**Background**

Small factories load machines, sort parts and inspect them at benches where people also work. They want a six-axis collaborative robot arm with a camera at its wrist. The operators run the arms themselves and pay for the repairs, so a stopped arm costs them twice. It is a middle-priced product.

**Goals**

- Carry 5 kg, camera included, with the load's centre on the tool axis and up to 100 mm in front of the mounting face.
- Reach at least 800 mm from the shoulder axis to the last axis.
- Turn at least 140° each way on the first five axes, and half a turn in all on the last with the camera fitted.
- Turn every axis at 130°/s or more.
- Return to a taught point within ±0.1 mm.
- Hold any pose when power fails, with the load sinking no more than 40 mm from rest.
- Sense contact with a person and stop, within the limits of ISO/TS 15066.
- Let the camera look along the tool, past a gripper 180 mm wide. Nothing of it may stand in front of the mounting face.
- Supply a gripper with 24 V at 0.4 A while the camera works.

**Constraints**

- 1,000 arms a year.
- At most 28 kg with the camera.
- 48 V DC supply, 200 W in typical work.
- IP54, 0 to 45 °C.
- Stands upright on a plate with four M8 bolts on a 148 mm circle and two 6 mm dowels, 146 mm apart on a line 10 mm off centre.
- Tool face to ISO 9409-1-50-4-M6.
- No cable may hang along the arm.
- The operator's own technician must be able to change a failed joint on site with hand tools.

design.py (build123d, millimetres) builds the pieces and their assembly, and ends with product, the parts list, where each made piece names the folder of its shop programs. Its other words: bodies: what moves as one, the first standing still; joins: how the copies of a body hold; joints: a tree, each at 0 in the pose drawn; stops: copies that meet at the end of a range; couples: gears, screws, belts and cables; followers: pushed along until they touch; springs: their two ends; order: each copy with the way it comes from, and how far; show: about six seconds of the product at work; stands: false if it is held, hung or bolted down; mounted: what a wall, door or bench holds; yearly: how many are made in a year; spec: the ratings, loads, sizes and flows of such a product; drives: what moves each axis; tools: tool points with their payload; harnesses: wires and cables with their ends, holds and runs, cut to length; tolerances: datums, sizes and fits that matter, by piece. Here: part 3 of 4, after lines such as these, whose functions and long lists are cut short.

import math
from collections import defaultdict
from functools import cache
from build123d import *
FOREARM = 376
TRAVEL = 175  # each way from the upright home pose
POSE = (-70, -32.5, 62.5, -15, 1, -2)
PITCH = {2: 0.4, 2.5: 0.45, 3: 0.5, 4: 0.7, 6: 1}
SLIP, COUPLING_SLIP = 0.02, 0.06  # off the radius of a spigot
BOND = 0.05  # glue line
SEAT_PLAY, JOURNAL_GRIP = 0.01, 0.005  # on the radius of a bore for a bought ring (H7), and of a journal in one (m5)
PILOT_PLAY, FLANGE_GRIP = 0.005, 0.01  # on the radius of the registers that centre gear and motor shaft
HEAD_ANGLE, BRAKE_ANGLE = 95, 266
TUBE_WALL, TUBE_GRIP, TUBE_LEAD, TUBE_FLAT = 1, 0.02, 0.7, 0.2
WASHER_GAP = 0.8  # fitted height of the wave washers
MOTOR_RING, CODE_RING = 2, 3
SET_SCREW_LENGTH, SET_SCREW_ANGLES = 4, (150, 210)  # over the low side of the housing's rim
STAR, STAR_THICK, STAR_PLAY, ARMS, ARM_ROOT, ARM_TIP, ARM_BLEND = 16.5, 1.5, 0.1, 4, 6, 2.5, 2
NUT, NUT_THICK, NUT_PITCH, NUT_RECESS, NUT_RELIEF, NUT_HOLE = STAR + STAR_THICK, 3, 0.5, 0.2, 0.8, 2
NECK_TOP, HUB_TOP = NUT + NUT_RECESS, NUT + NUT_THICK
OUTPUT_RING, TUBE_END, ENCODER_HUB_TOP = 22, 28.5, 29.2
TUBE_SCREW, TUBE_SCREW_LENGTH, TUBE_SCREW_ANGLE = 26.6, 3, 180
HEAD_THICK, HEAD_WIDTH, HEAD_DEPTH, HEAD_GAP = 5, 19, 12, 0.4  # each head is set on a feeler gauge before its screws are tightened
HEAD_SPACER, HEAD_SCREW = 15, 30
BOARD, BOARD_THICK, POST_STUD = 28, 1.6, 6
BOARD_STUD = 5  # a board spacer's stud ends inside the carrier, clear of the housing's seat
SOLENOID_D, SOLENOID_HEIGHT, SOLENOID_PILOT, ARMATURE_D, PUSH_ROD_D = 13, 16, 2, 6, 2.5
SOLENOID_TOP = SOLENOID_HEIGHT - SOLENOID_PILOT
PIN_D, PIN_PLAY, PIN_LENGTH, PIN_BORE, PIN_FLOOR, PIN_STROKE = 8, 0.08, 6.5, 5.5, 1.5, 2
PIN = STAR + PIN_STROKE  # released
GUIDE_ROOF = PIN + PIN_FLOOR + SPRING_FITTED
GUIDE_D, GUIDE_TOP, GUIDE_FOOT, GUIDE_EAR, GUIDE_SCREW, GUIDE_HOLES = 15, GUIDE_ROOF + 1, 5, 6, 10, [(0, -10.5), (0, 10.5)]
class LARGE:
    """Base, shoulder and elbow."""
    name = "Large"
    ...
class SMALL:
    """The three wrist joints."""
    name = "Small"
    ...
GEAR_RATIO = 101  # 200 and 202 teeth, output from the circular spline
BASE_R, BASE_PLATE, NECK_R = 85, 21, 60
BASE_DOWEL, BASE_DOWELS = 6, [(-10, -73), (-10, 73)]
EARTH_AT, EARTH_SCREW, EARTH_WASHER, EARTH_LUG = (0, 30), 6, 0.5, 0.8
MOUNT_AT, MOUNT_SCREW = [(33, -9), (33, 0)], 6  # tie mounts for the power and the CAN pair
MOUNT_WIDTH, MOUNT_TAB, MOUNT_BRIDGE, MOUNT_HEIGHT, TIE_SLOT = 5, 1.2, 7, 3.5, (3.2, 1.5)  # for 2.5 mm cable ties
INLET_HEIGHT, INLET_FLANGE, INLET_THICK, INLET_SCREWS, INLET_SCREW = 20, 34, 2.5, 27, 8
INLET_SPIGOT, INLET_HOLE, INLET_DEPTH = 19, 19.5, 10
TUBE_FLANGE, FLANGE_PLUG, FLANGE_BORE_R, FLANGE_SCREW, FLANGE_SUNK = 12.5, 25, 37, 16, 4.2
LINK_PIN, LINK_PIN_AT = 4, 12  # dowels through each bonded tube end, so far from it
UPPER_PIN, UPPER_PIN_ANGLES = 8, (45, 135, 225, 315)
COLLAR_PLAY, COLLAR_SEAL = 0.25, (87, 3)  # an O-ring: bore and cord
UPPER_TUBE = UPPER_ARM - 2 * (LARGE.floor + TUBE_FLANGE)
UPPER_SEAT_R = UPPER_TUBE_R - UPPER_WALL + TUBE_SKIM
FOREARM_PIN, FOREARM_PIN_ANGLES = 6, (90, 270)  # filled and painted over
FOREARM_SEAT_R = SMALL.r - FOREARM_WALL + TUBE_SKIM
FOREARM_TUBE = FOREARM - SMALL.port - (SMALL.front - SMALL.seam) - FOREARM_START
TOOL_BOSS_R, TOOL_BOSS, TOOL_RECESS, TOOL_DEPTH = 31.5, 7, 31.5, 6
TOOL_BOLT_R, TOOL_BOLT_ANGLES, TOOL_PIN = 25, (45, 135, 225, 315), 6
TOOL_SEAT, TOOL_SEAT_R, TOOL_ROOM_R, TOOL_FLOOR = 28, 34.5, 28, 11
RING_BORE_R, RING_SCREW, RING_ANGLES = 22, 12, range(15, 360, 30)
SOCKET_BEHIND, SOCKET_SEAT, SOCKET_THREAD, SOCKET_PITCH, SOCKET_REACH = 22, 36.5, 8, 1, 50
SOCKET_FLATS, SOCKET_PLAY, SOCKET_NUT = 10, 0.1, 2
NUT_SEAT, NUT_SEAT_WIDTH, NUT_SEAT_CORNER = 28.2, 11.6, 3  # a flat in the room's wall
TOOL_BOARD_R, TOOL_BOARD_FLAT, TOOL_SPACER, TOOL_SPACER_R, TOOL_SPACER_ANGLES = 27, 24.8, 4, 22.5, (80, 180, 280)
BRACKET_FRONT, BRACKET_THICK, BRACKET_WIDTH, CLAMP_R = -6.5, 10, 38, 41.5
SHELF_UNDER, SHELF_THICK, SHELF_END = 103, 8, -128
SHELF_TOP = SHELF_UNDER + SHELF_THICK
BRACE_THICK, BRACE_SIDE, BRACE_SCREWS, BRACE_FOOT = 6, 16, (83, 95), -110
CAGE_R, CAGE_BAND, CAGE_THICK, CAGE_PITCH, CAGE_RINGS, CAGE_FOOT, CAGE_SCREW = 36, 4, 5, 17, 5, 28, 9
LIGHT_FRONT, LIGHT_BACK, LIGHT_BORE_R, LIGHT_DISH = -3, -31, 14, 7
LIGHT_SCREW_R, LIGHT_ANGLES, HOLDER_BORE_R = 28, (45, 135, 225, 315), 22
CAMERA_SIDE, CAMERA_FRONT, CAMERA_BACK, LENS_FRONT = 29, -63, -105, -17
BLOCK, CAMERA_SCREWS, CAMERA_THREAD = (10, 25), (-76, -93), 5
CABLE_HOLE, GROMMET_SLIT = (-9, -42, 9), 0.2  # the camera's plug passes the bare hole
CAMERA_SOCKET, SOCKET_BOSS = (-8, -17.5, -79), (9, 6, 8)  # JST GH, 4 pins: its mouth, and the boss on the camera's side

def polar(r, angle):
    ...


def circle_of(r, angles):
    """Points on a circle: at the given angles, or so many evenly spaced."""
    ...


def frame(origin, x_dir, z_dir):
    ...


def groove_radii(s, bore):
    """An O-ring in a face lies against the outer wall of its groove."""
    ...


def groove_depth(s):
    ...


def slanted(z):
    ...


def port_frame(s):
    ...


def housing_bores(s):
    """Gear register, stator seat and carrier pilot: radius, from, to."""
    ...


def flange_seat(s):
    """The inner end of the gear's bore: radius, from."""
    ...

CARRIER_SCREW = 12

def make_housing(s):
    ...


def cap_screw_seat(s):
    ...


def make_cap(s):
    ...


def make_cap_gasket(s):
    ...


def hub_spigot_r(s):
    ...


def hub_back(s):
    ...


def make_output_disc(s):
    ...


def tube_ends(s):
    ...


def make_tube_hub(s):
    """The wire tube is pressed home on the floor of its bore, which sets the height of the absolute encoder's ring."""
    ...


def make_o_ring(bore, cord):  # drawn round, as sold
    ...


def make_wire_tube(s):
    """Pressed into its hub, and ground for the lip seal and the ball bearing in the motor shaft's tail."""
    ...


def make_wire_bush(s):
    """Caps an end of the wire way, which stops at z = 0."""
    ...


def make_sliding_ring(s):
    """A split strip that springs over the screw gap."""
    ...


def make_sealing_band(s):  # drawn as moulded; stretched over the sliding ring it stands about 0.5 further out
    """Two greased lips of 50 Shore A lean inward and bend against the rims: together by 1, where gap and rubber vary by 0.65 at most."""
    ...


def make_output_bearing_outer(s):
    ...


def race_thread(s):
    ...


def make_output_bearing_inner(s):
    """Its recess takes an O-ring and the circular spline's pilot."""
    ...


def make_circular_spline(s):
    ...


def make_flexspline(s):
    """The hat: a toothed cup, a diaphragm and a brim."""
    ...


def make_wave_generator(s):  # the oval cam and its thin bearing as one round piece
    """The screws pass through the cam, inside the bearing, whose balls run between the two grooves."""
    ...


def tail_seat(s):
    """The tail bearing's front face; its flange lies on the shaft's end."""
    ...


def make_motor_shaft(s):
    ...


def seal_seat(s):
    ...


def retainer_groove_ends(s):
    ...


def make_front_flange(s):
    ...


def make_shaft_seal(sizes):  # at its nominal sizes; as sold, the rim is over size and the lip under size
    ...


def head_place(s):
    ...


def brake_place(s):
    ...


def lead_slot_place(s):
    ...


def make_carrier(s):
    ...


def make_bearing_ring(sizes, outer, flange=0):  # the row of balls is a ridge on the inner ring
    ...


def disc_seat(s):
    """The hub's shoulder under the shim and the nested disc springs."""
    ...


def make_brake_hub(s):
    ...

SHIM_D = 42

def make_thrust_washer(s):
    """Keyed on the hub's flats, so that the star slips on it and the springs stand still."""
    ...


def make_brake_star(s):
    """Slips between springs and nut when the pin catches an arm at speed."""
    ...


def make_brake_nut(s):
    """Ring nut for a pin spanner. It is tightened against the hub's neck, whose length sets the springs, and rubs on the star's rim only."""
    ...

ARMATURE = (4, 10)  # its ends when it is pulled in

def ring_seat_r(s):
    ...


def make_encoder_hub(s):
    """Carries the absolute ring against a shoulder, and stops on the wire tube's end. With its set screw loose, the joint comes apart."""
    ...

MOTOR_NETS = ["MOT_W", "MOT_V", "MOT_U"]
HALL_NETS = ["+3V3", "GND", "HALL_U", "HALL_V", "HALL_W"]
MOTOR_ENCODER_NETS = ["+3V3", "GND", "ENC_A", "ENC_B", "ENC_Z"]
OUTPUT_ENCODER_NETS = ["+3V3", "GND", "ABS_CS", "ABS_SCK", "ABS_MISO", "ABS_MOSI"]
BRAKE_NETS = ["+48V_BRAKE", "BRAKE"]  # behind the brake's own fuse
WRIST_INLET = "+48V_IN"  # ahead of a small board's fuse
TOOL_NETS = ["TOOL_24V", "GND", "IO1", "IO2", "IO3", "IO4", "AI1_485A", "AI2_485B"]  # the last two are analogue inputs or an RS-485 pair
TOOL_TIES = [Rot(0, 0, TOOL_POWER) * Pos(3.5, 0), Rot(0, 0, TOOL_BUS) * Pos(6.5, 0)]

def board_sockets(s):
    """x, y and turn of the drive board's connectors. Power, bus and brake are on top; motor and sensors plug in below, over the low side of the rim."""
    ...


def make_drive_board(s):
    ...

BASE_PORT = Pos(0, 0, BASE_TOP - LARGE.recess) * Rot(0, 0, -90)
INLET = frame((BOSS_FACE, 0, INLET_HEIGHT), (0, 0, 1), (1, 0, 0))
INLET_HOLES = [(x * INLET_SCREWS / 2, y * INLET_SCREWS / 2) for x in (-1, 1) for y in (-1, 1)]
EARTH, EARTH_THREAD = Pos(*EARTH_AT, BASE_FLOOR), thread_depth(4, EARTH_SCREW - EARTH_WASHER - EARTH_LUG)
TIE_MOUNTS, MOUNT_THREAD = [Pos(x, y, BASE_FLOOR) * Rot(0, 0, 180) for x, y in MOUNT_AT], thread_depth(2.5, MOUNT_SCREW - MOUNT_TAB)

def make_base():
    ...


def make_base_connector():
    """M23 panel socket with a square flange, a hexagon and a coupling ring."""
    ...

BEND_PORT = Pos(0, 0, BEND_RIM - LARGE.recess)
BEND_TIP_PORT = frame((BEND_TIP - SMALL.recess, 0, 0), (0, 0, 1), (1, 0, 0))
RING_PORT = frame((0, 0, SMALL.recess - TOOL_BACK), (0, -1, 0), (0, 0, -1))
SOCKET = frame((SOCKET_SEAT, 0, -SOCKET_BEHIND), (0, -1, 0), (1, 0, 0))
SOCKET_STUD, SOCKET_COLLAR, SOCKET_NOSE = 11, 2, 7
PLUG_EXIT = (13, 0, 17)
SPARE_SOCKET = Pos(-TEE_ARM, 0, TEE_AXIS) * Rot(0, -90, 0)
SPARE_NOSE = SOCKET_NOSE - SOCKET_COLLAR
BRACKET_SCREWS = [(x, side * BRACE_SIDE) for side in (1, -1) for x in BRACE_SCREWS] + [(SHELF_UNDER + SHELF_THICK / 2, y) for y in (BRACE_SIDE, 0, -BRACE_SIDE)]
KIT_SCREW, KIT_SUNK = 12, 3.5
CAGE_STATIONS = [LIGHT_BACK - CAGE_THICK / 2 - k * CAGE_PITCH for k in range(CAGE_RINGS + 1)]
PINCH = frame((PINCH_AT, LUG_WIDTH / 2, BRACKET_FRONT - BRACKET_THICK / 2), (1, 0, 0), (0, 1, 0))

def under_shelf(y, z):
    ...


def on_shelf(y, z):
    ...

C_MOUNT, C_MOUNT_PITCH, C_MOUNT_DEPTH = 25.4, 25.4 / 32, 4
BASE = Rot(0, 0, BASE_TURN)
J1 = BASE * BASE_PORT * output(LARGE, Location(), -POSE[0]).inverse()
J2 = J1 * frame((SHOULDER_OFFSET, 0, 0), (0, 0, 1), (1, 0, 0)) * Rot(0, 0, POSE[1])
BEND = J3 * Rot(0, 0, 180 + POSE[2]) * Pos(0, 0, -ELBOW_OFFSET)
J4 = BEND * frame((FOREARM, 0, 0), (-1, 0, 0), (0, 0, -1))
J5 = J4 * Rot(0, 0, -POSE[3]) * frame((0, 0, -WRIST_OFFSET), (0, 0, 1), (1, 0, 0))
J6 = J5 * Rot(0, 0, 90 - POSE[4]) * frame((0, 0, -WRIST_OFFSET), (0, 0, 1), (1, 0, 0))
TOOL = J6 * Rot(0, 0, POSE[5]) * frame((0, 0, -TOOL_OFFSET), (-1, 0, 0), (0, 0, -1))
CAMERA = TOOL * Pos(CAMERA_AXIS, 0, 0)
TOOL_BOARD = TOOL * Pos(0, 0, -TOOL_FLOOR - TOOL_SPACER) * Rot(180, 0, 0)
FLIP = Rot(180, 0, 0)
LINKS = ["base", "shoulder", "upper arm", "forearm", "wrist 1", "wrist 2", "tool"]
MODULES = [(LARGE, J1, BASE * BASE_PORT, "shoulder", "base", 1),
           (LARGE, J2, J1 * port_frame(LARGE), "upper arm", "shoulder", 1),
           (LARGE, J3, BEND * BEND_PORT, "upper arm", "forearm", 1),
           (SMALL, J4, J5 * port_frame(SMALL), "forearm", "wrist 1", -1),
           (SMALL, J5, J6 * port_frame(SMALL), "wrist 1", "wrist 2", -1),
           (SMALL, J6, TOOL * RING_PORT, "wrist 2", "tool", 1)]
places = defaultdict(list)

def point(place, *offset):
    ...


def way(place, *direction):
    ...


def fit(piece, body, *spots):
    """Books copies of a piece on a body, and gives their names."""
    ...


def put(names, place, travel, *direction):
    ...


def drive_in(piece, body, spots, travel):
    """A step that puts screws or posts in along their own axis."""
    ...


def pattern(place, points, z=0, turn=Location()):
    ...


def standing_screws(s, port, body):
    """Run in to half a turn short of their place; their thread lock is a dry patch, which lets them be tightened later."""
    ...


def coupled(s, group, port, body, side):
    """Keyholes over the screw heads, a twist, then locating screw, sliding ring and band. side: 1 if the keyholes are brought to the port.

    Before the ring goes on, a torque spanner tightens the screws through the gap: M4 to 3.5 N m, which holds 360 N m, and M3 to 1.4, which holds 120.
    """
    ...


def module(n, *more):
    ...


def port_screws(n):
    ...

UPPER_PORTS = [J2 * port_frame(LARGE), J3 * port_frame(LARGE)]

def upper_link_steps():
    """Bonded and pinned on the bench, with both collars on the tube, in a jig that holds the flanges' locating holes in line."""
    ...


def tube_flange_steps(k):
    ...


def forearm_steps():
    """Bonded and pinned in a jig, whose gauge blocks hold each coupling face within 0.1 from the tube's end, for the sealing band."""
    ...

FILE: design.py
def tool_steps():
    port, spacers = TOOL * RING_PORT, circle_of(TOOL_SPACER_R, TOOL_SPACER_ANGLES)
    return [{"put": fit("Tool flange", "tool", TOOL)},
            drive_in("Tool connector", "tool", [TOOL * SOCKET], 20),
            drive_in("Tool connector nut, thread lock", "tool", [TOOL * SOCKET * Pos(0, 0, NUT_SEAT - SOCKET_SEAT) * FLIP], 10),
            drive_in("Tool board spacer", "tool", pattern(TOOL_BOARD, spacers, -TOOL_SPACER), 30),
            drive_in("Tool board", "tool", [TOOL_BOARD], 30),
            drive_in("Tool board screw, thread lock", "tool", pattern(TOOL_BOARD, spacers, BOARD_THICK), 30),
            put(fit("Coupling ring", "tool", TOOL), port, 20),
            drive_in("Coupling ring screw, thread lock", "tool", pattern(port, circle_of(SMALL.bolt_r, RING_ANGLES), -0.2), 30),
            standing_screws(SMALL, port, "tool")]


def cap_steps(n):
    s, at, _, link, *_ = MODULES[n - 1]
    return [put(fit(f"{s.name} cap gasket", link, at * slanted(s.rim).location), at, 70),
            put(fit(f"{s.name} cap", link, at), at, 70),
            drive_in("Cap screw", link, pattern(at, circle_of(s.post_r, s.post_angles), cap_screw_seat(s)), 20)]


def camera_steps():
    stations = [CAMERA * Pos(0, 0, z - CAGE_THICK / 2) for z in CAGE_STATIONS]
    braces = [TOOL * frame((0, side * BRACE_SIDE + BRACE_THICK / 2, 0), (1, 0, 0), (0, -1, 0)) for side in (1, -1)]
    cage_screws = [TOOL * under_shelf(side * CAGE_SCREW, z) for side in (1, -1) for z in CAGE_STATIONS]
    thumb_screw = cage_screws.pop(1)
    light = [{"put": fit("Ring light", "tool", CAMERA) + fit("Light diffuser", "tool", CAMERA)},
             put(fit("Light holder", "tool", stations[0]), TOOL, 20, 0, 0, -1),
             drive_in("Light screw, thread lock", "tool", pattern(stations[0], circle_of(LIGHT_SCREW_R, LIGHT_ANGLES), 0, FLIP), 20)]
    camera = [{"put": fit("Camera", "tool", CAMERA)}, put(fit("Lens", "tool", CAMERA) + fit("Lens glass", "tool", CAMERA), TOOL, 20)]
    return [{"put": fit("Camera shelf", "tool", TOOL)},
            put(fit("Cage ring", "tool", *stations[1:]), TOOL, 20, 1, 0, 0),
            {"group": "light", "steps": light}, put(["@light"], TOOL, 90, 1, 0, 0),
            drive_in("Kit screw, thread lock", "tool", cage_screws, 20),
            drive_in("Thumb screw", "tool", [thumb_screw], 20),
            put(fit("Camera block", "tool", *[TOOL * on_shelf(0, z) for z in CAMERA_SCREWS]), TOOL, 60, 0, 1, 0),
            {"group": "camera", "steps": camera}, put(["@camera"], TOOL, 120, 0, 0, -1),
            drive_in("Camera screw, thread lock", "tool", [TOOL * under_shelf(0, z) for z in CAMERA_SCREWS], 45),
            put(fit("Camera brace", "tool", *braces), TOOL, 20, -1, 0, 0),
            drive_in("Kit screw, thread lock", "tool", [TOOL * on_shelf(side * BRACE_SIDE, BRACE_FOOT) for side in (1, -1)], 90),
            put(fit("Camera bracket", "tool", TOOL), TOOL, 30),
            drive_in("Kit screw, thread lock", "tool", pattern(TOOL, BRACKET_SCREWS, BRACKET_FRONT - KIT_SUNK), 25)]


order = [
    {"put": fit("Base", "base", BASE)},
    drive_in("Base connector", "base", [BASE * INLET], 30),
    drive_in("Base connector screw, thread lock", "base", pattern(BASE * INLET, INLET_HOLES, INLET_THICK), 30),
    drive_in("Tie mount", "base", [BASE * mount for mount in TIE_MOUNTS], 50),
    drive_in("Tie mount screw", "base", [BASE * mount * Pos(0, 0, MOUNT_TAB) for mount in TIE_MOUNTS], 50),
    drive_in("Earth washer", "base", [BASE * EARTH], 50),
    drive_in("Earth screw", "base", [BASE * EARTH * Pos(0, 0, EARTH_WASHER + EARTH_LUG)], 50),
    standing_screws(LARGE, BASE * BASE_PORT, "base"),
    module(1, port_screws(1)), *coupled(LARGE, "J1", BASE * BASE_PORT, "base", 1),
    module(2), *coupled(LARGE, "J2", J1 * port_frame(LARGE), "shoulder", 1),
    {"group": "upper link", "steps": upper_link_steps()}, put(["@upper link"], J2, 40, 1, 0, 0), *tube_flange_steps(1),
    module(3), put(["@J3"], J2, 40, 1, 0, 0), *tube_flange_steps(2),
    {"group": "bend", "steps": [{"put": fit("Elbow bend", "forearm", BEND)}, standing_screws(LARGE, BEND * BEND_PORT, "forearm"),
                                standing_screws(SMALL, BEND * BEND_TIP_PORT, "forearm")]},
    *coupled(LARGE, "bend", BEND * BEND_PORT, "forearm", -1),
    {"group": "forearm tube", "steps": forearm_steps()}, *coupled(SMALL, "forearm tube", BEND * BEND_TIP_PORT, "forearm", 1),
    module(4, port_screws(4)), *coupled(SMALL, "J4", J4 * port_frame(SMALL), "forearm", -1),
    module(5, port_screws(5)), *coupled(SMALL, "J5", J5 * port_frame(SMALL), "wrist 1", -1),
    module(6, port_screws(6)), *coupled(SMALL, "J6", J6 * port_frame(SMALL), "wrist 2", -1),
    {"group": "tool flange", "steps": tool_steps()}, *coupled(SMALL, "tool flange", TOOL * RING_PORT, "tool", -1),
    *[step for n in range(1, 7) for step in cap_steps(n)],
    {"group": "camera kit", "steps": camera_steps()}, put(["@camera kit"], TOOL, 140),
    drive_in("Pinch screw, thread lock", "tool", [TOOL * PINCH * Pos(0, 0, -KIT_SUNK - 1)], 30),
    drive_in("Camera plug", "tool", [TOOL * SOCKET], 10),
    drive_in("Dust cap", "tool", [TOOL * SOCKET * SPARE_SOCKET], 10),
    {"put": fit("Grommet", "tool", TOOL * under_shelf(*CABLE_HOLE[:2])), "in_place": "opened"},
]

# ================================================================ motion
# axis, from, to, and the angles of J5 at which it holds
LIMITS = [(6, -98, 138, (-90, 90)), (6, -138, 98, (-TRAVEL, -90)), (6, -138, 98, (90, TRAVEL)), (3, -160, 160, (-TRAVEL, TRAVEL))]


def as_drawn(n, *angles):
    return [angle - POSE[n - 1] for angle in angles]

limits = [{"joint": f"J{n}", "range": as_drawn(n, low, high), "while": {"J5": as_drawn(5, *wrist)}} for n, low, high, wrist in LIMITS]
joints, couples, followers, drives, stops, springs = [], [], [], [], [], []
for n, (s, at, _, link, _, sense) in enumerate(MODULES, 1):
    k, axis, brake = (n - 1) % 3 + 1, f"J{n}", at * brake_place(s)
    housing_moves = link == LINKS[n]
    joints += [{"name": axis, "type": "hinge", "on": LINKS[n - 1], "moves": LINKS[n], "at": point(at, 0, 0, (s.race + s.brim) / 2),
                "axis": way(at, 0, 0, sense), "range": as_drawn(n, -TRAVEL, TRAVEL)},
               {"name": f"{axis} rotor", "type": "hinge", "on": link, "moves": f"{axis} rotor", "at": point(at), "axis": way(at, 0, 0, sense)},
               {"name": f"{axis} brake", "type": "slide", "on": link, "moves": f"{axis} plunger", "at": point(brake, 0, 0, ARMATURE[0]),
                "axis": way(at, 0, 0, -1), "range": [0, PIN_STROKE]},  # 0: powered and released
               {"name": f"{axis} brake pin", "type": "slide", "on": link, "moves": f"{axis} brake pin", "at": point(brake, 0, 0, PIN + PIN_LENGTH / 2),
                "axis": way(at, 0, 0, -1), "range": [0, PIN_STROKE]}]
    followers.append({"joint": f"{axis} brake pin", "between": [f"Brake pin-{n}", f"Solenoid plunger-{n}"], "toward": 1})
    couples.append({"follows": f"{axis} rotor", "drive": axis, "ratio": -GEAR_RATIO if housing_moves else GEAR_RATIO, "unit": True,
                    "between": [f"{s.name} wave generator-{k}", f"{s.name} circular spline-{k}"]})  # through the flexspline
    drives.append({"joint": axis, "by": [f"{s.name} motor stator-{k}", f"{s.name} motor rotor-{k}"], "rated": s.rated, "peak": s.peak,
                   "speed": s.speed, "brake": True})
    stops += [{"joint": f"{axis} brake", "at": end, "between": [f"Solenoid plunger-{n}", f"Brake solenoid-{n}"]} for end in (0, PIN_STROKE)]
    springs.append({"copy": f"Brake spring-{n}", "from": [link, point(brake, 0, 0, GUIDE_ROOF)],
                    "to": [f"{axis} brake pin", point(brake, 0, 0, PIN + PIN_FLOOR)]})


# ================================================================ wiring
# +48V  from the control box through the base connector, 10 A at most; the box's stop circuit halts the drives, then cuts it, and the brakes fall in.
#       It runs in AWG16 as far as J4. Each small board has a 4 A fuse at its input, for its bridge and the AWG22 beyond.
# +12V  on each drive board (LM5164, 1 A): gate drivers.
# +3V3  on each board (LMR50410, on the tool board LM5164, 1 A): processor, CAN, Hall sensors and encoders.
# +24V  on the tool board (LM5164): tool port (0.8 A), of which camera and ring light take 0.3 A.
#       The processor sets it to 0, 12 or 24 V, and cuts it above 0.9 A. It is off after a reset.
# Each drive board feeds its motor from J5, reads the Hall sensors at J6 and the encoders at J7 and J8, and pulses the brake from +48V at J9,
# after the motor has backed the star off the pin. The brake's 125 mA time-lag fuse passes the pull-in, and blows if its 0.4 A stay on.
# The absolute encoder tells which turn the motor is in; the motor's encoder gives the position.
# Power and CAN pass from board to board: J1 and J3 face the side port, J2 and J4 the hollow axis.
# The camera sends its results over RS-485 to the tool board, which passes them on by CAN.
# The supply is PELV, so only the base is earthed: a toothed washer under the lug bites into a spot that is masked from the anodising.
# Free lengths of the power and the CAN pair, from hold to hold, and of the leads inside a module
PAIRS = {"Base to J1": ([50, 240, 38], [50, 235, 45]), "J1 to J2": ([38, 255, 38], [50, 250, 45]), "J2 to J3": ([39, 325, 135], [50, 325, 145]),
         "J3 to J4": ([38, 600, 30], [45, 605, 45]), "J4 to J5": ([36, 185, 30], [24, 180, 45]), "J5 to J6": ([36, 185, 30], [24, 180, 45]),
         "J6 to tool": ([36, 165, 8.5], [24, 160, 7])}
LEADS = {LARGE: {"J5": 28, "J6": 41, "J7": 29, "J8": 18, "J9": 55}, SMALL: {"J5": 30, "J6": 39, "J7": 28, "J8": 13, "J9": 55}}
POWER_PAIR, BUS_PAIR = -1, 1  # the side of the way that each keeps to


def through_tube(n, side, after):
    """From the board of module n in a loop to a tie on a cap post, which keeps the joint's twist off the terminals, and down the hollow axis."""
    s, at, *_ = MODULES[n - 1]
    top, count = s.deck + BOARD + BOARD_THICK, len(s.post_angles)
    k, stand_off = (0, 3.7) if side == BUS_PAIR else (count - 2, 2 + s.tube / 4)
    post, high = at * Rot(0, 0, s.post_angles[k]), (top + s.top - s.cap_wall) / 2 + 1
    tie = {"tie": f"{s.name} cap post-{(n - 1) % 3 * count + k + 1}", "at": point(post, s.post_r - stand_off, 0, high), "along": way(post, 0, side, -side), "after": after}
    loop = point(post, 0.65 * s.post_r, -side * 0.3 * s.post_r, high + 4 * side)
    arch = point(post, 0.4 * s.post_r, side * 0.25 * s.post_r, high + 2 - 2 * side)
    return [loop, tie, arch, *(point(at, 0, side * s.tube / 6, z) for z in (top - 2, s.web, s.face - 4))]


def board_spacer(n, k):
    """Spacer k of module n; -1 is its last."""
    counts = [len(s.spacer_angles) for s, *_ in MODULES[:n]]
    return f"Board spacer-{sum(counts[:-1]) + k % counts[-1] + 1}"


def through_port(n, side, tied=True):
    """From the board of module n over its edge, through a tie on a board spacer, and down to the side port."""
    s, at, *_ = MODULES[n - 1]
    top, k = s.deck + BOARD + BOARD_THICK, 0 if side == BUS_PAIR else -1
    x, y = polar(s.spacer_r, s.spacer_angles[k])
    arch = [point(at, s.flat - 1, s.r / 5, top + 13)] if side == BUS_PAIR else []
    tie = {"tie": board_spacer(n, k), "at": point(at, x + 4 + (side == POWER_PAIR) * s.r / 40, y, s.deck + 13), "along": way(at)}
    return [*arch, point(at, s.flat + 4, 0.7 * y, top), *[tie] * tied, point(at, s.flat + 4, 0.6 * y, s.seat), point(at, s.flat + 9, side * s.tube / 6, 2)]


def along_upper_arm(side):
    """Taped into the mouth of the far tube flange before the elbow goes on, so that the long run doesn't hang on the elbow's terminals."""
    mouth, spot = UPPER_PORTS[1], polar(FLANGE_BORE_R - 2 + side, 15 * side)
    return [point(J2, 90, 0, 4 * side), {"by": "tape", "on": "Tube flange-2", "at": point(mouth, *spot, FLANGE_PLUG), "along": way(mouth), "after": "@upper link"}]


def across_base(side):
    """Tied to a mount on the base's floor, so that the twist stays off the connector."""
    mount = BASE * TIE_MOUNTS[side == BUS_PAIR]
    return [{"tie": f"Tie mount-{1 + (side == BUS_PAIR)}", "at": point(mount, MOUNT_BRIDGE, 0, MOUNT_HEIGHT + 2 - side), "along": way(mount, 1, 0, 0)}]


def on_tool_board(side):
    """Tied down between two slots, ahead of the plug."""
    bridge = TOOL_BOARD * TOOL_TIES[side == BUS_PAIR]
    return [{"tie": "Tool board-1", "at": point(bridge, 0, 0, BOARD_THICK + 1.2), "along": way(bridge, 1, 0, 0)}]


def wire_pair(name, after, ends, lengths, route, wires, **cover):
    """Two wires from end to end, through the holds on their route."""
    lengths, holds = iter(lengths), {}
    via = ["in", next(lengths)]
    for spot in route:
        if isinstance(spot, dict):
            holds[hold := f"hold {len(holds) + 1}"] = spot
            via += [hold, next(lengths)]
        else:
            via.append(spot)
    return {"name": name, "after": after, "ends": dict(zip(("in", "out"), ends)), "holds": holds, "runs": [{"via": via + ["out"], **cover}],
            "wires": [[net, f"in.{k}", f"out.{k}", *wire] for k, (net, *wire) in enumerate(wires, 1)]}


def bus_harnesses(name, after, size, amps, first, second, route, plus="+48V"):
    """A red and black power pair and a twisted blue and white CAN pair. first, second: the power and the CAN end."""
    (power_ends, bus_ends), (power_lengths, bus_lengths) = zip(first, second), PAIRS[name]
    return [wire_pair(f"{name} power", after, power_ends, power_lengths, route(POWER_PAIR), [(plus, f"{size} red", amps), ("GND", f"{size} black", amps)]),
            wire_pair(f"{name} CAN", after, bus_ends, bus_lengths, route(BUS_PAIR),
                      [("CANH", "AWG26 PTFE white", 0.05), ("CANL", "AWG26 PTFE blue", 0.05)], cover="twisted")]


def own_copy(n, piece):
    return f"{MODULES[n - 1][0].name} {piece}-{(n - 1) % 3 + 1}"


def sockets(n, power, bus, after):
    s, at, *_ = MODULES[n - 1]
    board, mouth = own_copy(n, "drive board"), way(at, *polar(1, board_sockets(s)[power][2] - 90), 0)
    return [{"board": board, "ref": power, "out": mouth, "after": after or board}, {"board": board, "ref": bus, "after": after or board}]


def port_side(n, after=None):
    return sockets(n, "J1", "J3", after)


def axis_side(n, after):
    """In the wrist the CAN contacts are pushed into their housing after they have passed the narrow tube."""
    power, bus = sockets(n, "J2", "J4", after)
    return [power, {**bus, "fitted_in_place": MODULES[n - 1][0] is SMALL}]


def before_board(n):
    """A wire set is tied into its module while the spacers can be reached, and threaded on when the module is coupled."""
    return board_spacer(n, -1)


def lead(copy, place, at, out, row, pitch, by="lead"):
    return {"on": copy, "by": by, "at": point(place, *at), "out": way(place, *out), "row": way(place, *row), "pitch": pitch}


def joint_harnesses(n):
    s, at, *_ = MODULES[n - 1]
    coil, head = at * lead_slot_place(s) * Pos(0, 0, s.stack[1] + s.coil - s.deck), at * head_place(s)
    solenoid, fine = at * brake_place(s), [f"AWG28 PTFE {c}" for c in ("red", "black", "yellow", "green", "blue", "white")]
    size, pitch, amps = ("AWG18", 2.4, 8) if s is LARGE else ("AWG22", 1.7, 2)
    under, spots = s.deck + BOARD, board_sockets(s)
    deck = s.deck - s.stack[1] - s.coil
    led = {"J5": [point(coil, 0.8, -1.5, deck), *[point(coil, 7, 0.5, deck + 12)] * (s is SMALL)],
           "J6": [point(coil, 1, 3.6, deck), *[point(coil, 3, 4, deck + 9)] * (s is SMALL), point(at, *spots["J6"][:2], s.deck + (14 if s is SMALL else 11))],
           "J7": [point(at, *spots["J7"][:2], s.deck + 10)], "J8": [point(at, *polar(s.code_r + 7, HEAD_ANGLE + 33), under - 4)],
           "J9": [point(solenoid, GUIDE_D / 2 + 1.8, 0, 8), *(point(solenoid, s.board_r - s.pin_r - inward, 0, BOARD + up) for inward, up in ((1, 0), (4, 12)))]}
    sets = [("motor", "J5", lead(own_copy(n, "motor stator"), coil, (0.6, -1.5, 0), (0, 0, 1), (0, -1, 0), pitch), MOTOR_NETS,
             [f"{size} silicone {c}" for c in ("blue", "green", "yellow")], amps),
            ("Hall sensors", "J6", lead(own_copy(n, "motor stator"), coil, (0.8, 3.4, 0), (0, 0, 1), (1, 0, 0), 0.8), HALL_NETS, fine, 0.02),
            ("motor encoder", "J7", lead(f"Motor encoder head-{n}", head, (7, HEAD_WIDTH / 2, HEAD_THICK / 2), (0, 1, 0), (1, 0, 0), 0.8), MOTOR_ENCODER_NETS, fine, 0.03),
            ("output encoder", "J8", lead(f"Output encoder head-{n}", head, (5, HEAD_WIDTH / 2, HEAD_SPACER + 1.5 * HEAD_THICK), (0, 1, 0), (-1, 0, 0), 0.8),
             OUTPUT_ENCODER_NETS, fine, 0.1),
            ("brake", "J9", lead(f"Brake solenoid-{n}", solenoid, (SOLENOID_D / 2, 0, 1.5), (1, 0, 0), (0, 1, 0), 0.8), BRAKE_NETS, fine, 0.1)]
    board = own_copy(n, "drive board")
    return [{"name": f"J{n} {what}", "after": end["on"] if ref == "J9" else board,  # the solenoid's leads lie in the notch before the guide is screwed down
             "ends": {"unit": end, "plug": {"board": board, "ref": ref, "after": board, "fitted_in_place": ref == "J5"}},
             "runs": [{"via": ["unit", LEADS[s][ref], *led[ref], "plug"], "dressed": ref == "J6" or (ref, s) == ("J5", SMALL)}],
             "wires": [[net, f"unit.{k}", f"plug.{k}", wire, amps] for k, (net, wire) in enumerate(zip(nets, wires), 1)]}
            for what, ref, end, nets, wires, amps in sets]


BASE_PINS = [lead("Base connector-1", BASE * INLET, (x, 0, -INLET_DEPTH), (0, 0, -1), (0, 1, 0), 5) for x in (-3, 3)]
TOOL_PLUGS = [{"board": "Tool board-1", "ref": ref} for ref in ("J1", "J3")]
TO_FUSE = f"+48V>{WRIST_INLET}"
TOOL_COLOURS = ("brown", "blue", "white", "black", "grey", "pink", "green", "yellow")
harnesses = [
    {"name": "Earth", "after": "Earth screw-1", "runs": [["inlet", 85, point(BASE, 36, -4, INLET_HEIGHT), "lug"]],
     "ends": {"inlet": lead("Base connector-1", BASE * INLET, (0, -6, -INLET_DEPTH), (0, 0, -1), (0, 1, 0), 3),
              "lug": {"on": "Earth screw-1", "by": "ring M4", "at": point(BASE * EARTH, 0, 0, EARTH_WASHER), "out": way(BASE, *polar(1, -65), 0), "row": [0, 0, 1]}},
     "wires": [["PE", "inlet.1", "lug.1", "AWG16 silicone green-yellow"]]},
    *bus_harnesses("Base to J1", "Earth screw-1", "AWG16 silicone", 10, BASE_PINS, axis_side(1, "@J1"), lambda side: across_base(side) + through_tube(1, side, "@J1")[::-1]),
    *bus_harnesses("J1 to J2", before_board(1), "AWG16 silicone", 9, port_side(1), axis_side(2, "@J2"),
                   lambda side: through_port(1, side) + through_tube(2, side, "@J2")[::-1]),
    *bus_harnesses("J2 to J3", before_board(2), "AWG16 silicone", 6, port_side(2), port_side(3, "@J3"),
                   lambda side: [*through_port(2, side), *along_upper_arm(side), *through_port(3, side, tied=False)[::-1]]),
    *bus_harnesses("J3 to J4", before_board(4), "AWG16 PTFE", 3, axis_side(3, "@J4"), port_side(4),
                   lambda side: [*through_tube(3, side, "@J4"), point(BEND, 15, 3 * side, 12), *(point(BEND, x, 3 * side, 0) for x in (60, FOREARM - 60)),
                                 *through_port(4, side)[::-1]], TO_FUSE),
    *bus_harnesses("J4 to J5", before_board(5), "AWG22 PTFE", 2.5, axis_side(4, "@J5"), port_side(5),
                   lambda side: through_tube(4, side, "@J5") + through_port(5, side)[::-1], TO_FUSE),
    *bus_harnesses("J5 to J6", before_board(6), "AWG22 PTFE", 1.5, axis_side(5, "@J6"), port_side(6),
                   lambda side: through_tube(5, side, "@J6") + through_port(6, side)[::-1], TO_FUSE),
    *bus_harnesses("J6 to tool", "Tool board-1", "AWG22 PTFE", 0.5, axis_side(6, "@tool flange"), TOOL_PLUGS,
                   lambda side: through_tube(6, side, "@tool flange") + on_tool_board(side)),
    *[harness for n in range(1, 7) for harness in joint_harnesses(n)],
    {"name": "Tool port", "after": "Tool board-1", "runs": [["socket", 15, point(TOOL_BOARD, 19, 0, 5), "plug"]],
     "ends": {"socket": lead("Tool connector-1", TOOL * SOCKET, (0, 0, -SOCKET_STUD), (0, 0, -1), (-1, 0, 0), 0.8),
              "plug": {"board": "Tool board-1", "ref": "J5", "fitted_in_place": True}},  # the housing goes on behind the connector's nut
     "wires": [[net, f"socket.{k}", f"plug.{k}", f"AWG28 PTFE {colour}", 0.8 if k < 3 else 0.1] for k, (net, colour) in enumerate(zip(TOOL_NETS, TOOL_COLOURS), 1)]},
    {"name": "Camera cable", "after": "Camera plug-1",
     "ends": {"plug": {"on": "Tool connector-1", "drawn": "Camera plug-1", "by": "M8 8", "at": point(TOOL * SOCKET, *PLUG_EXIT), "out": way(TOOL, 1, 0, 0)},
              "camera": lead("Camera-1", CAMERA, CAMERA_SOCKET, (0, 0, 1), (1, 0, 0), 1.25, "JST GH 4")},
     "runs": [["plug", 116, point(TOOL, 74, -10, -31), point(TOOL, SHELF_UNDER - 4, *CABLE_HOLE[:2]), point(TOOL, SHELF_TOP + 2, *CABLE_HOLE[:2]), "camera"]],
     "cables": [{"kind": "2x2x0.08 screened twisted pair cable", "d": 3.5, "from": "plug", "to": "camera",
                 "cores": [[TOOL_NETS[pin - 1], str(pin), str(k), TOOL_COLOURS[pin - 1], 0.3 if pin < 3 else 0.05] for k, pin in enumerate((1, 2, 7, 8), 1)]}]},
    {"name": "Ring light", "after": "@camera", "runs": [{"via": ["light", 31, point(CAMERA, *polar(18, 135), -45), "camera"], "cover": "shrink"}],
     "ends": {"light": lead("Ring light-1", CAMERA, (*polar(18, 135), LIGHT_BACK), (0, 0, -1), (1, -1, 0), 0.8),
              "camera": lead("Camera-1", CAMERA, (*polar(17, 135), CAMERA_FRONT), (0, 0, 1), (1, -1, 0), 1, "JST SH 2")},
     "wires": [["TOOL_24V", "camera.1", "light.1", "AWG28 PTFE red", 0.17], ["STROBE", "camera.2", "light.2", "AWG28 PTFE black", 0.17]]},
]


# ================================================================ pieces
ORANGE, DARK, ANODISED = "#ff7420 paint", "#34382a", "#34382a anodised aluminium"
BAR = "aluminium 6061-T6"


def made(name, material, finish, **more):
    return {name: {"folder": name.split(",")[0].lower().replace(" ", "_"), "material": material, "finish": finish, **more}}


def bought(name, unit, material=None, grams=None, finish=None, **more):
    known = {"material": material, "grams": grams, "finish": finish}
    return {name: {"bought": unit, **{key: value for key, value in known.items() if value}, **more}}


def thread(male, m, start, end, pitch=None):
    return {"male": male, "d": m, "pitch": pitch or PITCH[m], "from": list(start), "to": list(end)}


def post_threads(m, length, stud, depth):
    return [thread(True, m, (0, 0, 0), (0, 0, -stud)), thread(False, m, (0, 0, length), (0, 0, length - depth))]


def module_pieces(s):
    def of(large, small):
        return large if s is LARGE else small

    n = s.name
    gear = f"strain wave gear set, hat type, size {of(25, 14)}, ratio 100, high torque, mean load to {of(140, 14)} N m"
    output_bearing = f"crossed roller bearing for strain wave gear size {of(25, 14)}, sealed, {2 * s.gear_r} mm"
    motor = of("frameless servo motor 85 x 30, 48 V, 1.6 N m rated, 4.6 N m peak", "frameless servo motor 50 x 16, 48 V, 0.3 N m rated, 0.9 N m peak")
    bearing = "deep groove ball bearing {}, {} x {} x {}, shielded, clearance C3"
    front, rear = bearing.format(of(6806, 6803), *s.front_bearing), bearing.format(of(6805, 6802), *s.rear_bearing)
    tail = "flanged ball bearing {}, {} x {} x {}, shielded".format(of("F6702", "MF128"), *s.tail_bearing)
    race = [thread(False, s.m, (x, y, s.race), (x, y, s.race + race_thread(s))) for x, y in circle_of(s.spline_screw_r, s.spline_screws)]
    return {
        **made(f"{n} housing", "aluminium A380", ORANGE),
        **made(f"{n} cap", "PC-ABS V0", f"{DARK} plastic"),
        **made(f"{n} cap gasket", "foam", f"{DARK} rubber"),
        **made(f"{n} output disc", "aluminium 7075-T6", ANODISED),
        **made(f"{n} tube hub", BAR, "aluminium"),
        **made(f"{n} wire tube", "stainless steel 304", "stainless steel"),
        **made(f"{n} wire bush", "PC", "white plastic"),
        **made(f"{n} sliding ring", "acetal (POM)", "black plastic", flexible=True),
        **made(f"{n} sealing band", "rubber NBR", f"{DARK} rubber"),
        **made(f"{n} motor shaft", "alloy steel 42CrMo4", "blackened steel"),
        **made(f"{n} front flange", BAR, "aluminium"),
        **made(f"{n} carrier", BAR, "aluminium"),
        **made(f"{n} brake hub", "aluminium 7075-T6", "grey anodised aluminium", threads=[thread(True, s.nut_thread, (0, 0, HUB_TOP), (0, 0, NECK_TOP + NUT_RELIEF), NUT_PITCH)]),
        **made(f"{n} brake nut, thread lock", "brass C360", "brass", threads=[thread(False, s.nut_thread, (0, 0, NUT_RECESS), (0, 0, NUT_THICK), NUT_PITCH)]),
        **made(f"{n} brake star", "stainless steel 420", "stainless steel"),
        **made(f"{n} brake washer", "phosphor bronze", "bronze"),
        **made(f"{n} encoder hub", BAR, "aluminium"),
        **made(f"{n} drive board", "FR4", "green"),
        **bought(f"{n} flexspline", gear, "steel", of(150, 45)),
        **bought(f"{n} circular spline", gear, "steel", of(200, 55)),
        **bought(f"{n} wave generator", gear, "steel", of(190, 40)),
        **bought(f"{n} output bearing outer ring", output_bearing, "steel", of(500, 160), "blackened steel"),
        **bought(f"{n} output bearing inner ring", output_bearing, "steel", of(430, 115), "blackened steel", threads=race),
        **bought(f"{n} motor stator", motor, "steel", of(770, 150), "copper"),
        **bought(f"{n} motor rotor", motor, "steel", of(310, 60)),
        **bought(f"{n} front bearing inner ring", front, "steel", of(9, 3)),
        **bought(f"{n} front bearing outer ring", front, "steel", of(17, 5)),
        **bought(f"{n} rear bearing inner ring", rear, "steel", of(8, 2.5)),
        **bought(f"{n} rear bearing outer ring", rear, "steel", of(14, 5)),
        **bought(f"{n} retaining ring", f"snap ring of even section for a {s.front_bearing[1]} mm bore, groove to DIN 472", "spring steel", of(5.2, 1.4), flexible=True),
        **bought(f"{n} bearing wave washer", f"wave spring washer for a {s.rear_bearing[1]} mm bearing, free height 1.8", "spring steel", of(0.8, 0.4)),
        **bought(f"{n} shaft seal", "radial shaft seal {} x {} x {}".format(*s.seal), "rubber FKM", of(5, 2), "black rubber"),
        **bought(f"{n} tube seal", "radial shaft seal {} x {} x {}".format(*s.tube_seal), "rubber FKM", of(1.3, 0.5), "black rubber"),
        **bought(f"{n} hub O-ring", f"ORING {2 * hub_spigot_r(s):g}x{s.cord}", "rubber NBR"),
        **bought(f"{n} spline O-ring", f"ORING {s.spline_ring}x{s.cord}", "rubber NBR"),
        **bought(f"{n} brim O-ring", f"ORING {s.brim_ring}x{s.cord}", "rubber NBR"),
        **bought(f"{n} tail bearing inner ring", tail, "steel", of(1.3, 0.4)),
        **bought(f"{n} tail bearing outer ring", tail, "steel", of(2.5, 0.7)),
        **bought(f"{n} brake disc spring", "disc spring {} x {} x {}, free height {}".format(*s.disc, s.disc_free), "spring steel", of(4.6, 1.5)),
        **bought(f"{n} motor encoder ring", f"magnetic encoder ring, incremental with index, {2 * s.code_r} mm", "steel", of(16, 7), "dark grey plastic"),
        **bought(f"{n} output encoder ring", f"magnetic encoder ring, absolute, {2 * s.code_r} mm", "steel", of(28, 12), "dark grey plastic"),
        **bought(f"{n} cap post", f"hexagon spacer M3 x {s.post}, male-female", "steel", of(9.5, 8.5), "nickel", threads=post_threads(3, s.post, POST_STUD, 8)),
        **bought(f"{n} gear screw, thread lock", f"ISO4762 M{s.m}x{s.gear_screw}"),
        **bought(f"{n} output screw, thread lock", f"ISO4762 M{s.m}x{s.spline_screw}"),
        **bought(f"{n} wave generator screw, thread lock", f"ISO4762 M{s.cam_m}x{s.cam_screw}"),
        **bought(f"{n} hub screw, thread lock", f"ISO10642 M{s.hub_m}x{s.hub_screw}"),
        **bought(f"{n} coupling screw, thread lock", f"hexagon screw with captive washer M{s.m} x {s.bolt}, class 10.9", "steel", of(2.4, 1.1), "blackened steel",
                 threads=[thread(True, s.m, (0, 0, 0), (0, 0, -s.bolt))]),
        **bought(f"{n} locating screw, thread lock", f"ISO7045 M{s.locator}x{s.locator_length}", finish="blackened steel"),
    }


# 120 ohms. 48 V for 0.1 s give 1.9 N at full stroke (1.1 N hot); a duty of a quarter, which is the coil's 12 V, then holds with 3.7 N.
SOLENOID = f"push solenoid {SOLENOID_D} x {SOLENOID_HEIGHT}, 12 V 1.2 W without end, 48 V for pull-in"
LIGHT, LENS = "LED ring light 72 mm, 24 V 4 W, with diffuser", "C-mount lens 12 mm"
pieces = {
    **module_pieces(LARGE),
    **module_pieces(SMALL),
    **made("Base", BAR, ANODISED),
    **made("Upper tube", BAR, ORANGE),
    **made("Tube flange", BAR, "aluminium"),
    **made("Collar", BAR, ANODISED),
    **made("Elbow bend", "aluminium A356", ORANGE),
    **made("Forearm tube", BAR, ORANGE),
    **made("Forearm end", BAR, "aluminium"),
    **made("Tool flange", BAR, ANODISED),
    **made("Coupling ring", BAR, ANODISED),
    **made("Tool board", "FR4", "green"),
    **made("Lead grommet", "rubber EPDM", "black rubber"),
    **made("Brake guide", "aluminium 7075-T6", "grey anodised aluminium"),
    **made("Brake pin", "alloy steel 42CrMo4", "steel"),
    **made("Brake spring", "stainless steel 304", "stainless steel"),
    **made("Camera bracket", BAR, ANODISED),
    **made("Camera shelf", BAR, ANODISED),
    **made("Camera brace", BAR, ANODISED),
    **made("Cage ring", "aluminium 7075-T6", ANODISED),
    **made("Light holder", BAR, ANODISED),
    **made("Camera block", BAR, ANODISED),
    **bought("Large brake shim", f"shim ring DIN 988 {LARGE.neck} x {SHIM_D} x {LARGE.shim}", "steel", 2.7),
    **bought("Brake solenoid", SOLENOID, "steel", 12, "zinc steel"),
    **bought("Solenoid plunger", SOLENOID, "steel", 1.7),
    **bought("Motor encoder head", "magnetic encoder read head, ABZ, 3.3 V, with lead", "PBT", 2, "black plastic"),
    **bought("Output encoder head", "absolute encoder read head, 19 bit, SPI, 3.3 V, with lead", "PBT", 2, "black plastic"),
    **bought("Encoder spacer", f"round spacer 2.7 x 5 x {HEAD_SPACER}", "brass", 1.8),
    **bought("Board spacer", f"hexagon spacer M2.5 x {BOARD}, male-female, stud {BOARD_STUD} long", "brass", 4, threads=post_threads(2.5, BOARD, BOARD_STUD, 7)),
    **bought("Tool board spacer", f"round spacer 2.7 x 5 x {TOOL_SPACER}", "brass", 0.5),
    **bought("Base connector", "M23 panel connector, 6 pins, 28 A, square flange with O-ring, potted leads", "brass", 80, "nickel"),
    **bought("Tool connector nut, thread lock", f"lock nut M8 x 1, {SOCKET_FLATS} across flats", "brass", 0.6, "nickel",
             threads=[thread(False, SOCKET_THREAD, (0, 0, 0), (0, 0, SOCKET_NUT), SOCKET_PITCH)]),
    **bought("Tool connector", "M8 panel connector, 8 pins, IP67, keyed to its hexagon, with leads", "brass", 6, "nickel",
             threads=[thread(True, SOCKET_THREAD, (0, 0, 0), (0, 0, -SOCKET_STUD), SOCKET_PITCH),
                      thread(True, SOCKET_THREAD, (0, 0, SOCKET_COLLAR), (0, 0, SOCKET_NOSE), SOCKET_PITCH)]),
    **bought("Camera plug", "M8 tee, 8 pins: plug, socket and moulded cable with an open end", "brass", 8, f"{DARK} plastic",
             threads=[thread(False, SOCKET_THREAD, (0, 0, SOCKET_COLLAR), (0, 0, SOCKET_NOSE + 0.6), SOCKET_PITCH),
                      thread(True, SOCKET_THREAD, point(SPARE_SOCKET), point(SPARE_SOCKET, 0, 0, SPARE_NOSE), SOCKET_PITCH)]),
    **bought("Dust cap", "M8 screw cap, knurled", "PA6", 0.4, "black plastic",
             threads=[thread(False, SOCKET_THREAD, (0, 0, 0), (0, 0, SPARE_NOSE + 0.6), SOCKET_PITCH)]),
    **bought("Camera", "smart camera 29 x 29 x 42, C mount, RS-485 and Ethernet, 24 V 3 W, with JST GH socket", "aluminium", 80, f"{DARK} paint",
             threads=[thread(False, C_MOUNT, (0, 0, CAMERA_FRONT + 8), (0, 0, CAMERA_FRONT), C_MOUNT_PITCH),
                      *[thread(False, 3, (-CAMERA_SIDE / 2, 0, z), (CAMERA_THREAD - CAMERA_SIDE / 2, 0, z)) for z in CAMERA_SCREWS]]),
    **bought("Lens", LENS, "aluminium", 55, f"{DARK} paint",
             threads=[thread(True, C_MOUNT, (0, 0, CAMERA_FRONT + 8), (0, 0, CAMERA_FRONT + 8 - C_MOUNT_DEPTH), C_MOUNT_PITCH)]),
    **bought("Lens glass", LENS, "glass", 1, "clear"),
    **bought("Ring light", LIGHT, "aluminium", 110, f"{DARK} paint",
             threads=[thread(False, 3, (x, y, LIGHT_BACK), (x, y, LIGHT_BACK + 9)) for x, y in circle_of(LIGHT_SCREW_R, LIGHT_ANGLES)]),
    **bought("Light diffuser", LIGHT, "acrylic", 20, "#e4ecfa plastic"),
    **bought("Grommet", f"slit cable grommet for a {CABLE_HOLE[2]} mm hole in an {SHELF_THICK} mm wall", "rubber EPDM", 0.6, "black rubber"),
    **bought("Carrier screw, thread lock", f"ISO4762 M3x{CARRIER_SCREW}"),
    **bought("Board screw, thread lock", "ISO7045 M2.5x6"),
    **bought("Solenoid screw, thread lock", f"ISO4762 M3x{GUIDE_SCREW}"),
    **bought("Hub set screw, thread lock", f"ISO4026 M3x{SET_SCREW_LENGTH}"),
    **bought("Encoder set screw, thread lock", f"ISO4026 M2x{TUBE_SCREW_LENGTH}"),
    **bought("Encoder screw, thread lock", f"ISO7045 M2.5x{HEAD_SCREW}"),
    **bought("Tool board screw, thread lock", "ISO7045 M2.5x10"),
    **bought("Tie mount", "screw-on cable tie mount for M2.5", "PA6", 0.15, "white plastic"),
    **bought("Tie mount screw", f"ISO7045 M2.5x{MOUNT_SCREW}"),
    **bought("Earth screw", f"ISO7045 M4x{EARTH_SCREW}"),
    **bought("Earth washer", "toothed lock washer DIN 6798 A 4.3", "spring steel", 0.15, "zinc steel"),
    # Sold with an O-ring under the head, which is left out
    **bought("Cap screw", "self-sealing socket head screw M3 x 8", "steel", 0.8, "blackened steel", threads=[thread(True, 3, (0, 0, 0), (0, 0, -8))]),
    **bought("Tube flange screw, thread lock", f"ISO4762 M4x{FLANGE_SCREW}"),
    **bought("Base connector screw, thread lock", f"ISO4762 M2.5x{INLET_SCREW}", finish="stainless steel"),
    **bought("Collar O-ring", "ORING {}x{}".format(*COLLAR_SEAL), "rubber NBR"),
    **bought("Upper tube dowel", f"ISO2338 {LINK_PIN}x{UPPER_PIN}"),
    **bought("Forearm dowel", f"ISO2338 {LINK_PIN}x{FOREARM_PIN}", finish=ORANGE),
    **bought("Coupling ring screw, thread lock", f"ISO10642 M2.5x{RING_SCREW}"),
    **bought("Kit screw, thread lock", f"ISO4762 M2.5x{KIT_SCREW}", finish="blackened steel"),
    **bought("Thumb screw", f"knurled thumb screw M2.5 x {KIT_SCREW}, high head", "steel", 3, "blackened steel",
             threads=[thread(True, 2.5, (0, 0, 0), (0, 0, -KIT_SCREW))]),
    **bought("Light screw, thread lock", "ISO4762 M3x12", finish="blackened steel"),
    **bought("Camera screw, thread lock", "ISO4762 M3x35", finish="blackened steel"),
    **bought("Pinch screw, thread lock", "ISO4762 M4x20", finish="blackened steel"),
}

MODULE_JOINS = [("motor stator", "housing", "glue"), ("motor rotor", "motor shaft", "glue"),
                ("motor encoder ring", "brake hub", "glue"), ("output encoder ring", "encoder hub", "glue"), ("wire tube", "tube hub", "press"),
                ("shaft seal", "front flange", "press"), ("tube seal", "motor shaft", "press"), ("tail bearing outer ring", "motor shaft", "press"),
                ("front bearing inner ring", "motor shaft", "press"), ("front bearing outer ring", "front flange", "glue"),
                ("rear bearing inner ring", "motor shaft", "press"), ("wave generator", "motor shaft", "press"), ("front flange", "housing", "press")]
joins = [
    *[[f"{s.name} {one}-{k}", f"{s.name} {other}-{k}", how] for s in (LARGE, SMALL) for k in (1, 2, 3) for one, other, how in MODULE_JOINS],
    *[[f"{s.name} wire bush-{2 * k - front}", f"{s.name} {seat}-{k}", "glue"]
      for s in (LARGE, SMALL) for k in (1, 2, 3) for front, seat in enumerate(("encoder hub", "tube hub"))],
    *[[f"Brake solenoid-{n}", f"Brake guide-{n}", "glue"] for n in range(1, 7)],
    *[[f"Tube flange-{k}", "Upper tube-1", "glue"] for k in (1, 2)],
    *[[f"Forearm end-{k}", "Forearm tube-1", "glue"] for k in (1, 2)],
    *[[f"{dowel}-{k + 1}", tube, "press"] for dowel, tube in (("Upper tube dowel", "Upper tube-1"), ("Forearm dowel", "Forearm tube-1"))
      for k in range(len(places[dowel]))],
    ["Camera bracket-1", "Tool flange-1", "clamp"],
]


def on_round(r, z, place=Location()):
    """A point between the holes of a turned face."""
    return point(place, *polar(r, 172), z)


def held(r, z, band, place=Location(), **more):
    return {"at": on_round(r, z, place), "size": band, **more}


def level(r, z, within=0.05, place=Location()):
    return {"at": on_round(r, z, place), "place": within}


def close_sizes(*features, datums=()):
    """Bands hold on the sizes as drawn, which have the fit's clearance or grip in them. datums: radius and height of the seat, then of the register."""
    return {"general": "ISO 2768-mK", "features": list(features), **({"datums": [on_round(*spot) for spot in datums]} if datums else {})}


def port_sizes(s, port):
    """The register, the floor, and the rim that the sealing band lies on."""
    return held(s.recess_r, s.recess / 2, "H8", port), level(0, 0, place=port * Pos(-s.bolt_r, 0, 0)), level(s.r - 0.8, s.recess, place=port)

def module_tolerances(s):
    """The cam runs within 0.02 of the gear's axis, and the rotor within 0.1 of the stator's middle.

    The faces' places keep the wave washer between 0.6 and 1 high. With 0.2 for the bought gear, they hold the sealing band's gap
    within 0.45, and the absolute encoder's ring within 0.6 of its place, which is 1 over the brake nut.
    """
    (gear, *_), (stator, *_), (pilot, *_) = housing_bores(s)
    (front, front_seat), (rear, rear_seat) = [(bore / 2 + JOURNAL_GRIP, outside / 2 + SEAT_PLAY) for bore, outside, _ in (s.front_bearing, s.rear_bearing)]
    shoulder, rim, tube, flange = s.web - s.front_bearing[2], (s.web + s.gear_back) / 2, s.tube / 2, flange_seat(s)[0]
    seat_band, tube_face = [-0.016, 0], tube - TUBE_WALL + 0.15
    sizes = {
        "housing": close_sizes(held(gear, s.brim, "JS6"), held(flange, rim, "JS6", position=0.01), held(stator, s.stack[0], "H8", position=0.05),
                               held(pilot, s.seat - 1, "JS6", position=0.015), level(pilot + 1.5, s.seat), level(s.r - 0.8, s.front),
                               *port_sizes(s, port_frame(s)), datums=[(stator + 2, s.web), (0, s.front + 1)]),
        "front flange": close_sizes(held(flange + FLANGE_GRIP, rim, "js6"), held(front_seat, s.web - 2, seat_band, position=0.012),
                                    held(s.seal[1] / 2, seal_seat(s) - 2, "H8"), level(front_seat - 0.7, shoulder), level(flange - 0.7, s.gear_back, 0.03),
                                    level(sum(groove_radii(s, s.brim_ring)) / 2, s.gear_back + groove_depth(s)), level(front_seat + 0.3, retainer_groove_ends(s)[1]),
                                    datums=[(flange - 1.5, s.web), (flange + FLANGE_GRIP, rim)]),
        "carrier": close_sizes(held(pilot - PILOT_PLAY, s.seat - 1, "js6"), held(rear_seat, s.carrier_front + 2, seat_band, position=0.012),
                               level(rear_seat - 1, s.carrier_front + s.rear_bearing[2] + WASHER_GAP), level(rear_seat, s.deck),
                               datums=[(pilot + 1.5, s.seat), (pilot - PILOT_PLAY, s.seat - 1)]),
        "motor shaft": close_sizes(held(front, s.web - 2, "js5"), held(rear, s.carrier_front + 2, "js5"), held(s.seal[0] / 2, seal_seat(s) - 2, "h9", ra=0.4),
                                   held(s.pilot_r + JOURNAL_GRIP, s.cam_back - 2, "js5", position=0.01), held(s.front_bearing[0] / 2 - SLIP, s.stack[0], "h6"),
                                   held(s.rear_bearing[0] / 2 - SLIP, s.deck + 3, "js7"), held(s.tail_bearing[1] / 2 - JOURNAL_GRIP, tail_seat(s), "JS7"),
                                   level(rear + 0.3, s.carrier_front, 0.03), level(front + 0.4, shoulder, 0.03)),
        "output disc": close_sizes(held(s.spline_r + SLIP, s.spline + 1, "H7", position=0.03), held(s.recess_r - COUPLING_SLIP, s.face + 3, "h8"),
                                   held(hub_spigot_r(s), s.spline - 2, "H7", position=0.03), level(s.cup_r, s.face), level(s.hub_r - 1, hub_back(s), 0.03),
                                   level(hub_spigot_r(s) + 0.7, hub_back(s) + groove_depth(s)),
                                   level(sum(groove_radii(s, s.spline_ring)) / 2, s.spline - groove_depth(s)),
                                   datums=[(s.hub_r, s.spline), (s.recess_r - COUPLING_SLIP, s.face + 3)]),
        "tube hub": close_sizes(held(hub_spigot_r(s) - SLIP, s.spline - 2, "js7"), held(tube, s.spline - 2, "H7"), level(tube_face, tube_ends(s)[0]),
                                datums=[(s.hub_r - 1, hub_back(s)), (hub_spigot_r(s) - SLIP, s.spline - 2)]),
        "wire tube": close_sizes(held(tube + TUBE_GRIP, s.spline - 2, "js6"), held(tube - JOURNAL_GRIP, tail_seat(s), "js5", ra=0.4),
                                 level(tube_face, tube_ends(s)[1]), datums=[(tube_face, tube_ends(s)[0]), (tube + TUBE_GRIP, s.spline - 2)]),
        "encoder hub": close_sizes(held(tube, OUTPUT_RING + 1.5, "H7"), held(ring_seat_r(s) - SLIP, OUTPUT_RING + 1.5, "js7"),
                                   level(ring_seat_r(s) + 0.5, OUTPUT_RING + CODE_RING), level(tube + 1, OUTPUT_RING),
                                   datums=[(tube_face, TUBE_END), (tube, OUTPUT_RING + 1.5)]),
        "brake hub": close_sizes(held(s.rear_bearing[0] / 2, 3, "H7"), held(s.brake_hub_r - BOND, MOTOR_RING + 1.5, "js8"), held(s.neck / 2, STAR, "h9"),
                                 level(s.neck / 2 - 0.5, NECK_TOP, 0.03), level(s.neck / 2 + 0.6, disc_seat(s), 0.03),
                                 datums=[(rear + 0.7, s.carrier_front + s.rear_bearing[2] - s.deck), (s.rear_bearing[0] / 2, 3)]),
        "brake nut, thread lock": close_sizes(level(s.nut_r - 1, 0), level(s.nut_r - 1, NUT_THICK), datums=[(s.neck / 2, NUT_RECESS)])}
    return {f"{s.name} {piece}": bands for piece, bands in sizes.items()}


tolerances = {
    **module_tolerances(LARGE),
    **module_tolerances(SMALL),
    "Brake guide": close_sizes(held(PIN_D / 2, GUIDE_ROOF - 3, "H7"), held(SOLENOID_D / 2, SOLENOID_TOP / 2, "H9")),
    "Brake pin": close_sizes(held((PIN_D - PIN_PLAY) / 2, PIN_LENGTH / 2, "js7")),
    "Base": close_sizes(*port_sizes(LARGE, BASE_PORT), *[{"at": [x, y, BASE_PLATE / 2], "size": "H7"} for x, y in BASE_DOWELS]),
    "Upper tube": close_sizes(*[held(UPPER_SEAT_R, z, "H9") for z in (5, UPPER_TUBE - 5)]),
    "Tube flange": close_sizes(held(LARGE.recess_r - COUPLING_SLIP, 3, "h8"), held(UPPER_SEAT_R - BOND, TUBE_FLANGE + 5, "h8")),
    "Elbow bend": close_sizes(*port_sizes(LARGE, BEND_PORT), *port_sizes(SMALL, BEND_TIP_PORT)),
    "Forearm tube": close_sizes(*[held(FOREARM_SEAT_R, z, "H9") for z in (5, FOREARM_TUBE - 5)]),
    "Forearm end": close_sizes(held(SMALL.recess_r - COUPLING_SLIP, 3, "h8"), held(FOREARM_SEAT_R - BOND, SMALL.front - SMALL.face + 5, "h8")),
    "Coupling ring": close_sizes(*port_sizes(SMALL, RING_PORT), held(TOOL_SEAT_R - SLIP, -TOOL_SEAT - 1, "h8")),
    "Tool flange": close_sizes(held(TOOL_RECESS / 2, -3, "H7"), held(TOOL_BOSS_R, -3, "h8"), held(TOOL_SEAT_R, -TOOL_SEAT - 1, "H8"),
                               {"at": [TOOL_BOLT_R, 0, -3], "size": "H7"}),
    "together": [["Upper tube", "Tube flange"], ["Forearm tube", "Forearm end"]],
}


def copies(name, piece):
    return [place * piece for place in places[name]]


if __name__ == "__main__":
    assembly = Compound(children=[
        *copies("Base", make_base()),  # Base
        *copies("Base connector", make_base_connector()),  # Base connector
        *copies("Large housing", make_housing(LARGE)),  # Large housing
        *copies("Large cap", make_cap(LARGE)),  # Large cap
        *copies("Large cap gasket", make_cap_gasket(LARGE)),  # Large cap gasket
        *copies("Large output disc", make_output_disc(LARGE)),  # Large output disc
        *copies("Large tube hub", make_tube_hub(LARGE)),  # Large tube hub
        *copies("Large wire tube", make_wire_tube(LARGE)),  # Large wire tube
        *copies("Large wire bush", make_wire_bush(LARGE)),  # Large wire bush
        *copies("Large sliding ring", make_sliding_ring(LARGE)),  # Large sliding ring
        *copies("Large sealing band", make_sealing_band(LARGE)),  # Large sealing band
        *copies("Large motor shaft", make_motor_shaft(LARGE)),  # Large motor shaft
        *copies("Large front flange", make_front_flange(LARGE)),  # Large front flange
        *copies("Large carrier", make_carrier(LARGE)),  # Large carrier
        *copies("Large brake hub", make_brake_hub(LARGE)),  # Large brake hub
        *copies("Large brake star", make_brake_star(LARGE)),  # Large brake star
        *copies("Large drive board", make_drive_board(LARGE)),  # Large drive board
        *copies("Large flexspline", make_flexspline(LARGE)),  # Large flexspline
        *copies("Large circular spline", make_circular_spline(LARGE)),  # Large circular spline
        *copies("Large wave generator", make_wave_generator(LARGE)),  # Large wave generator
        *copies("Large shaft seal", make_shaft_seal(LARGE.seal)),  # Large shaft seal
        *copies("Large tube seal", make_shaft_seal(LARGE.tube_seal)),  # Large tube seal
        *copies("Large hub O-ring", make_o_ring(2 * hub_spigot_r(LARGE), LARGE.cord)),  # Large hub O-ring
        *copies("Large spline O-ring", make_o_ring(LARGE.spline_ring, LARGE.cord)),  # Large spline O-ring
        *copies("Large brim O-ring", make_o_ring(LARGE.brim_ring, LARGE.cord)),  # Large brim O-ring
        *copies("Large tail bearing inner ring", make_bearing_ring(LARGE.tail_bearing, outer=False)),  # Large tail bearing inner ring
        *copies("Large tail bearing outer ring", make_bearing_ring(LARGE.tail_bearing, outer=True, flange=LARGE.tail_flange)),  # Large tail bearing outer ring
        *copies("Large encoder hub", make_encoder_hub(LARGE)),  # Large encoder hub
        *copies("Large brake washer", make_thrust_washer(LARGE)),  # Large brake washer
        *copies("Large brake nut, thread lock", make_brake_nut(LARGE)),  # Large brake nut, thread lock
        *copies("Large output bearing outer ring", make_output_bearing_outer(LARGE)),  # Large output bearing outer ring
        *copies("Large output bearing inner ring", make_output_bearing_inner(LARGE)),  # Large output bearing inner ring
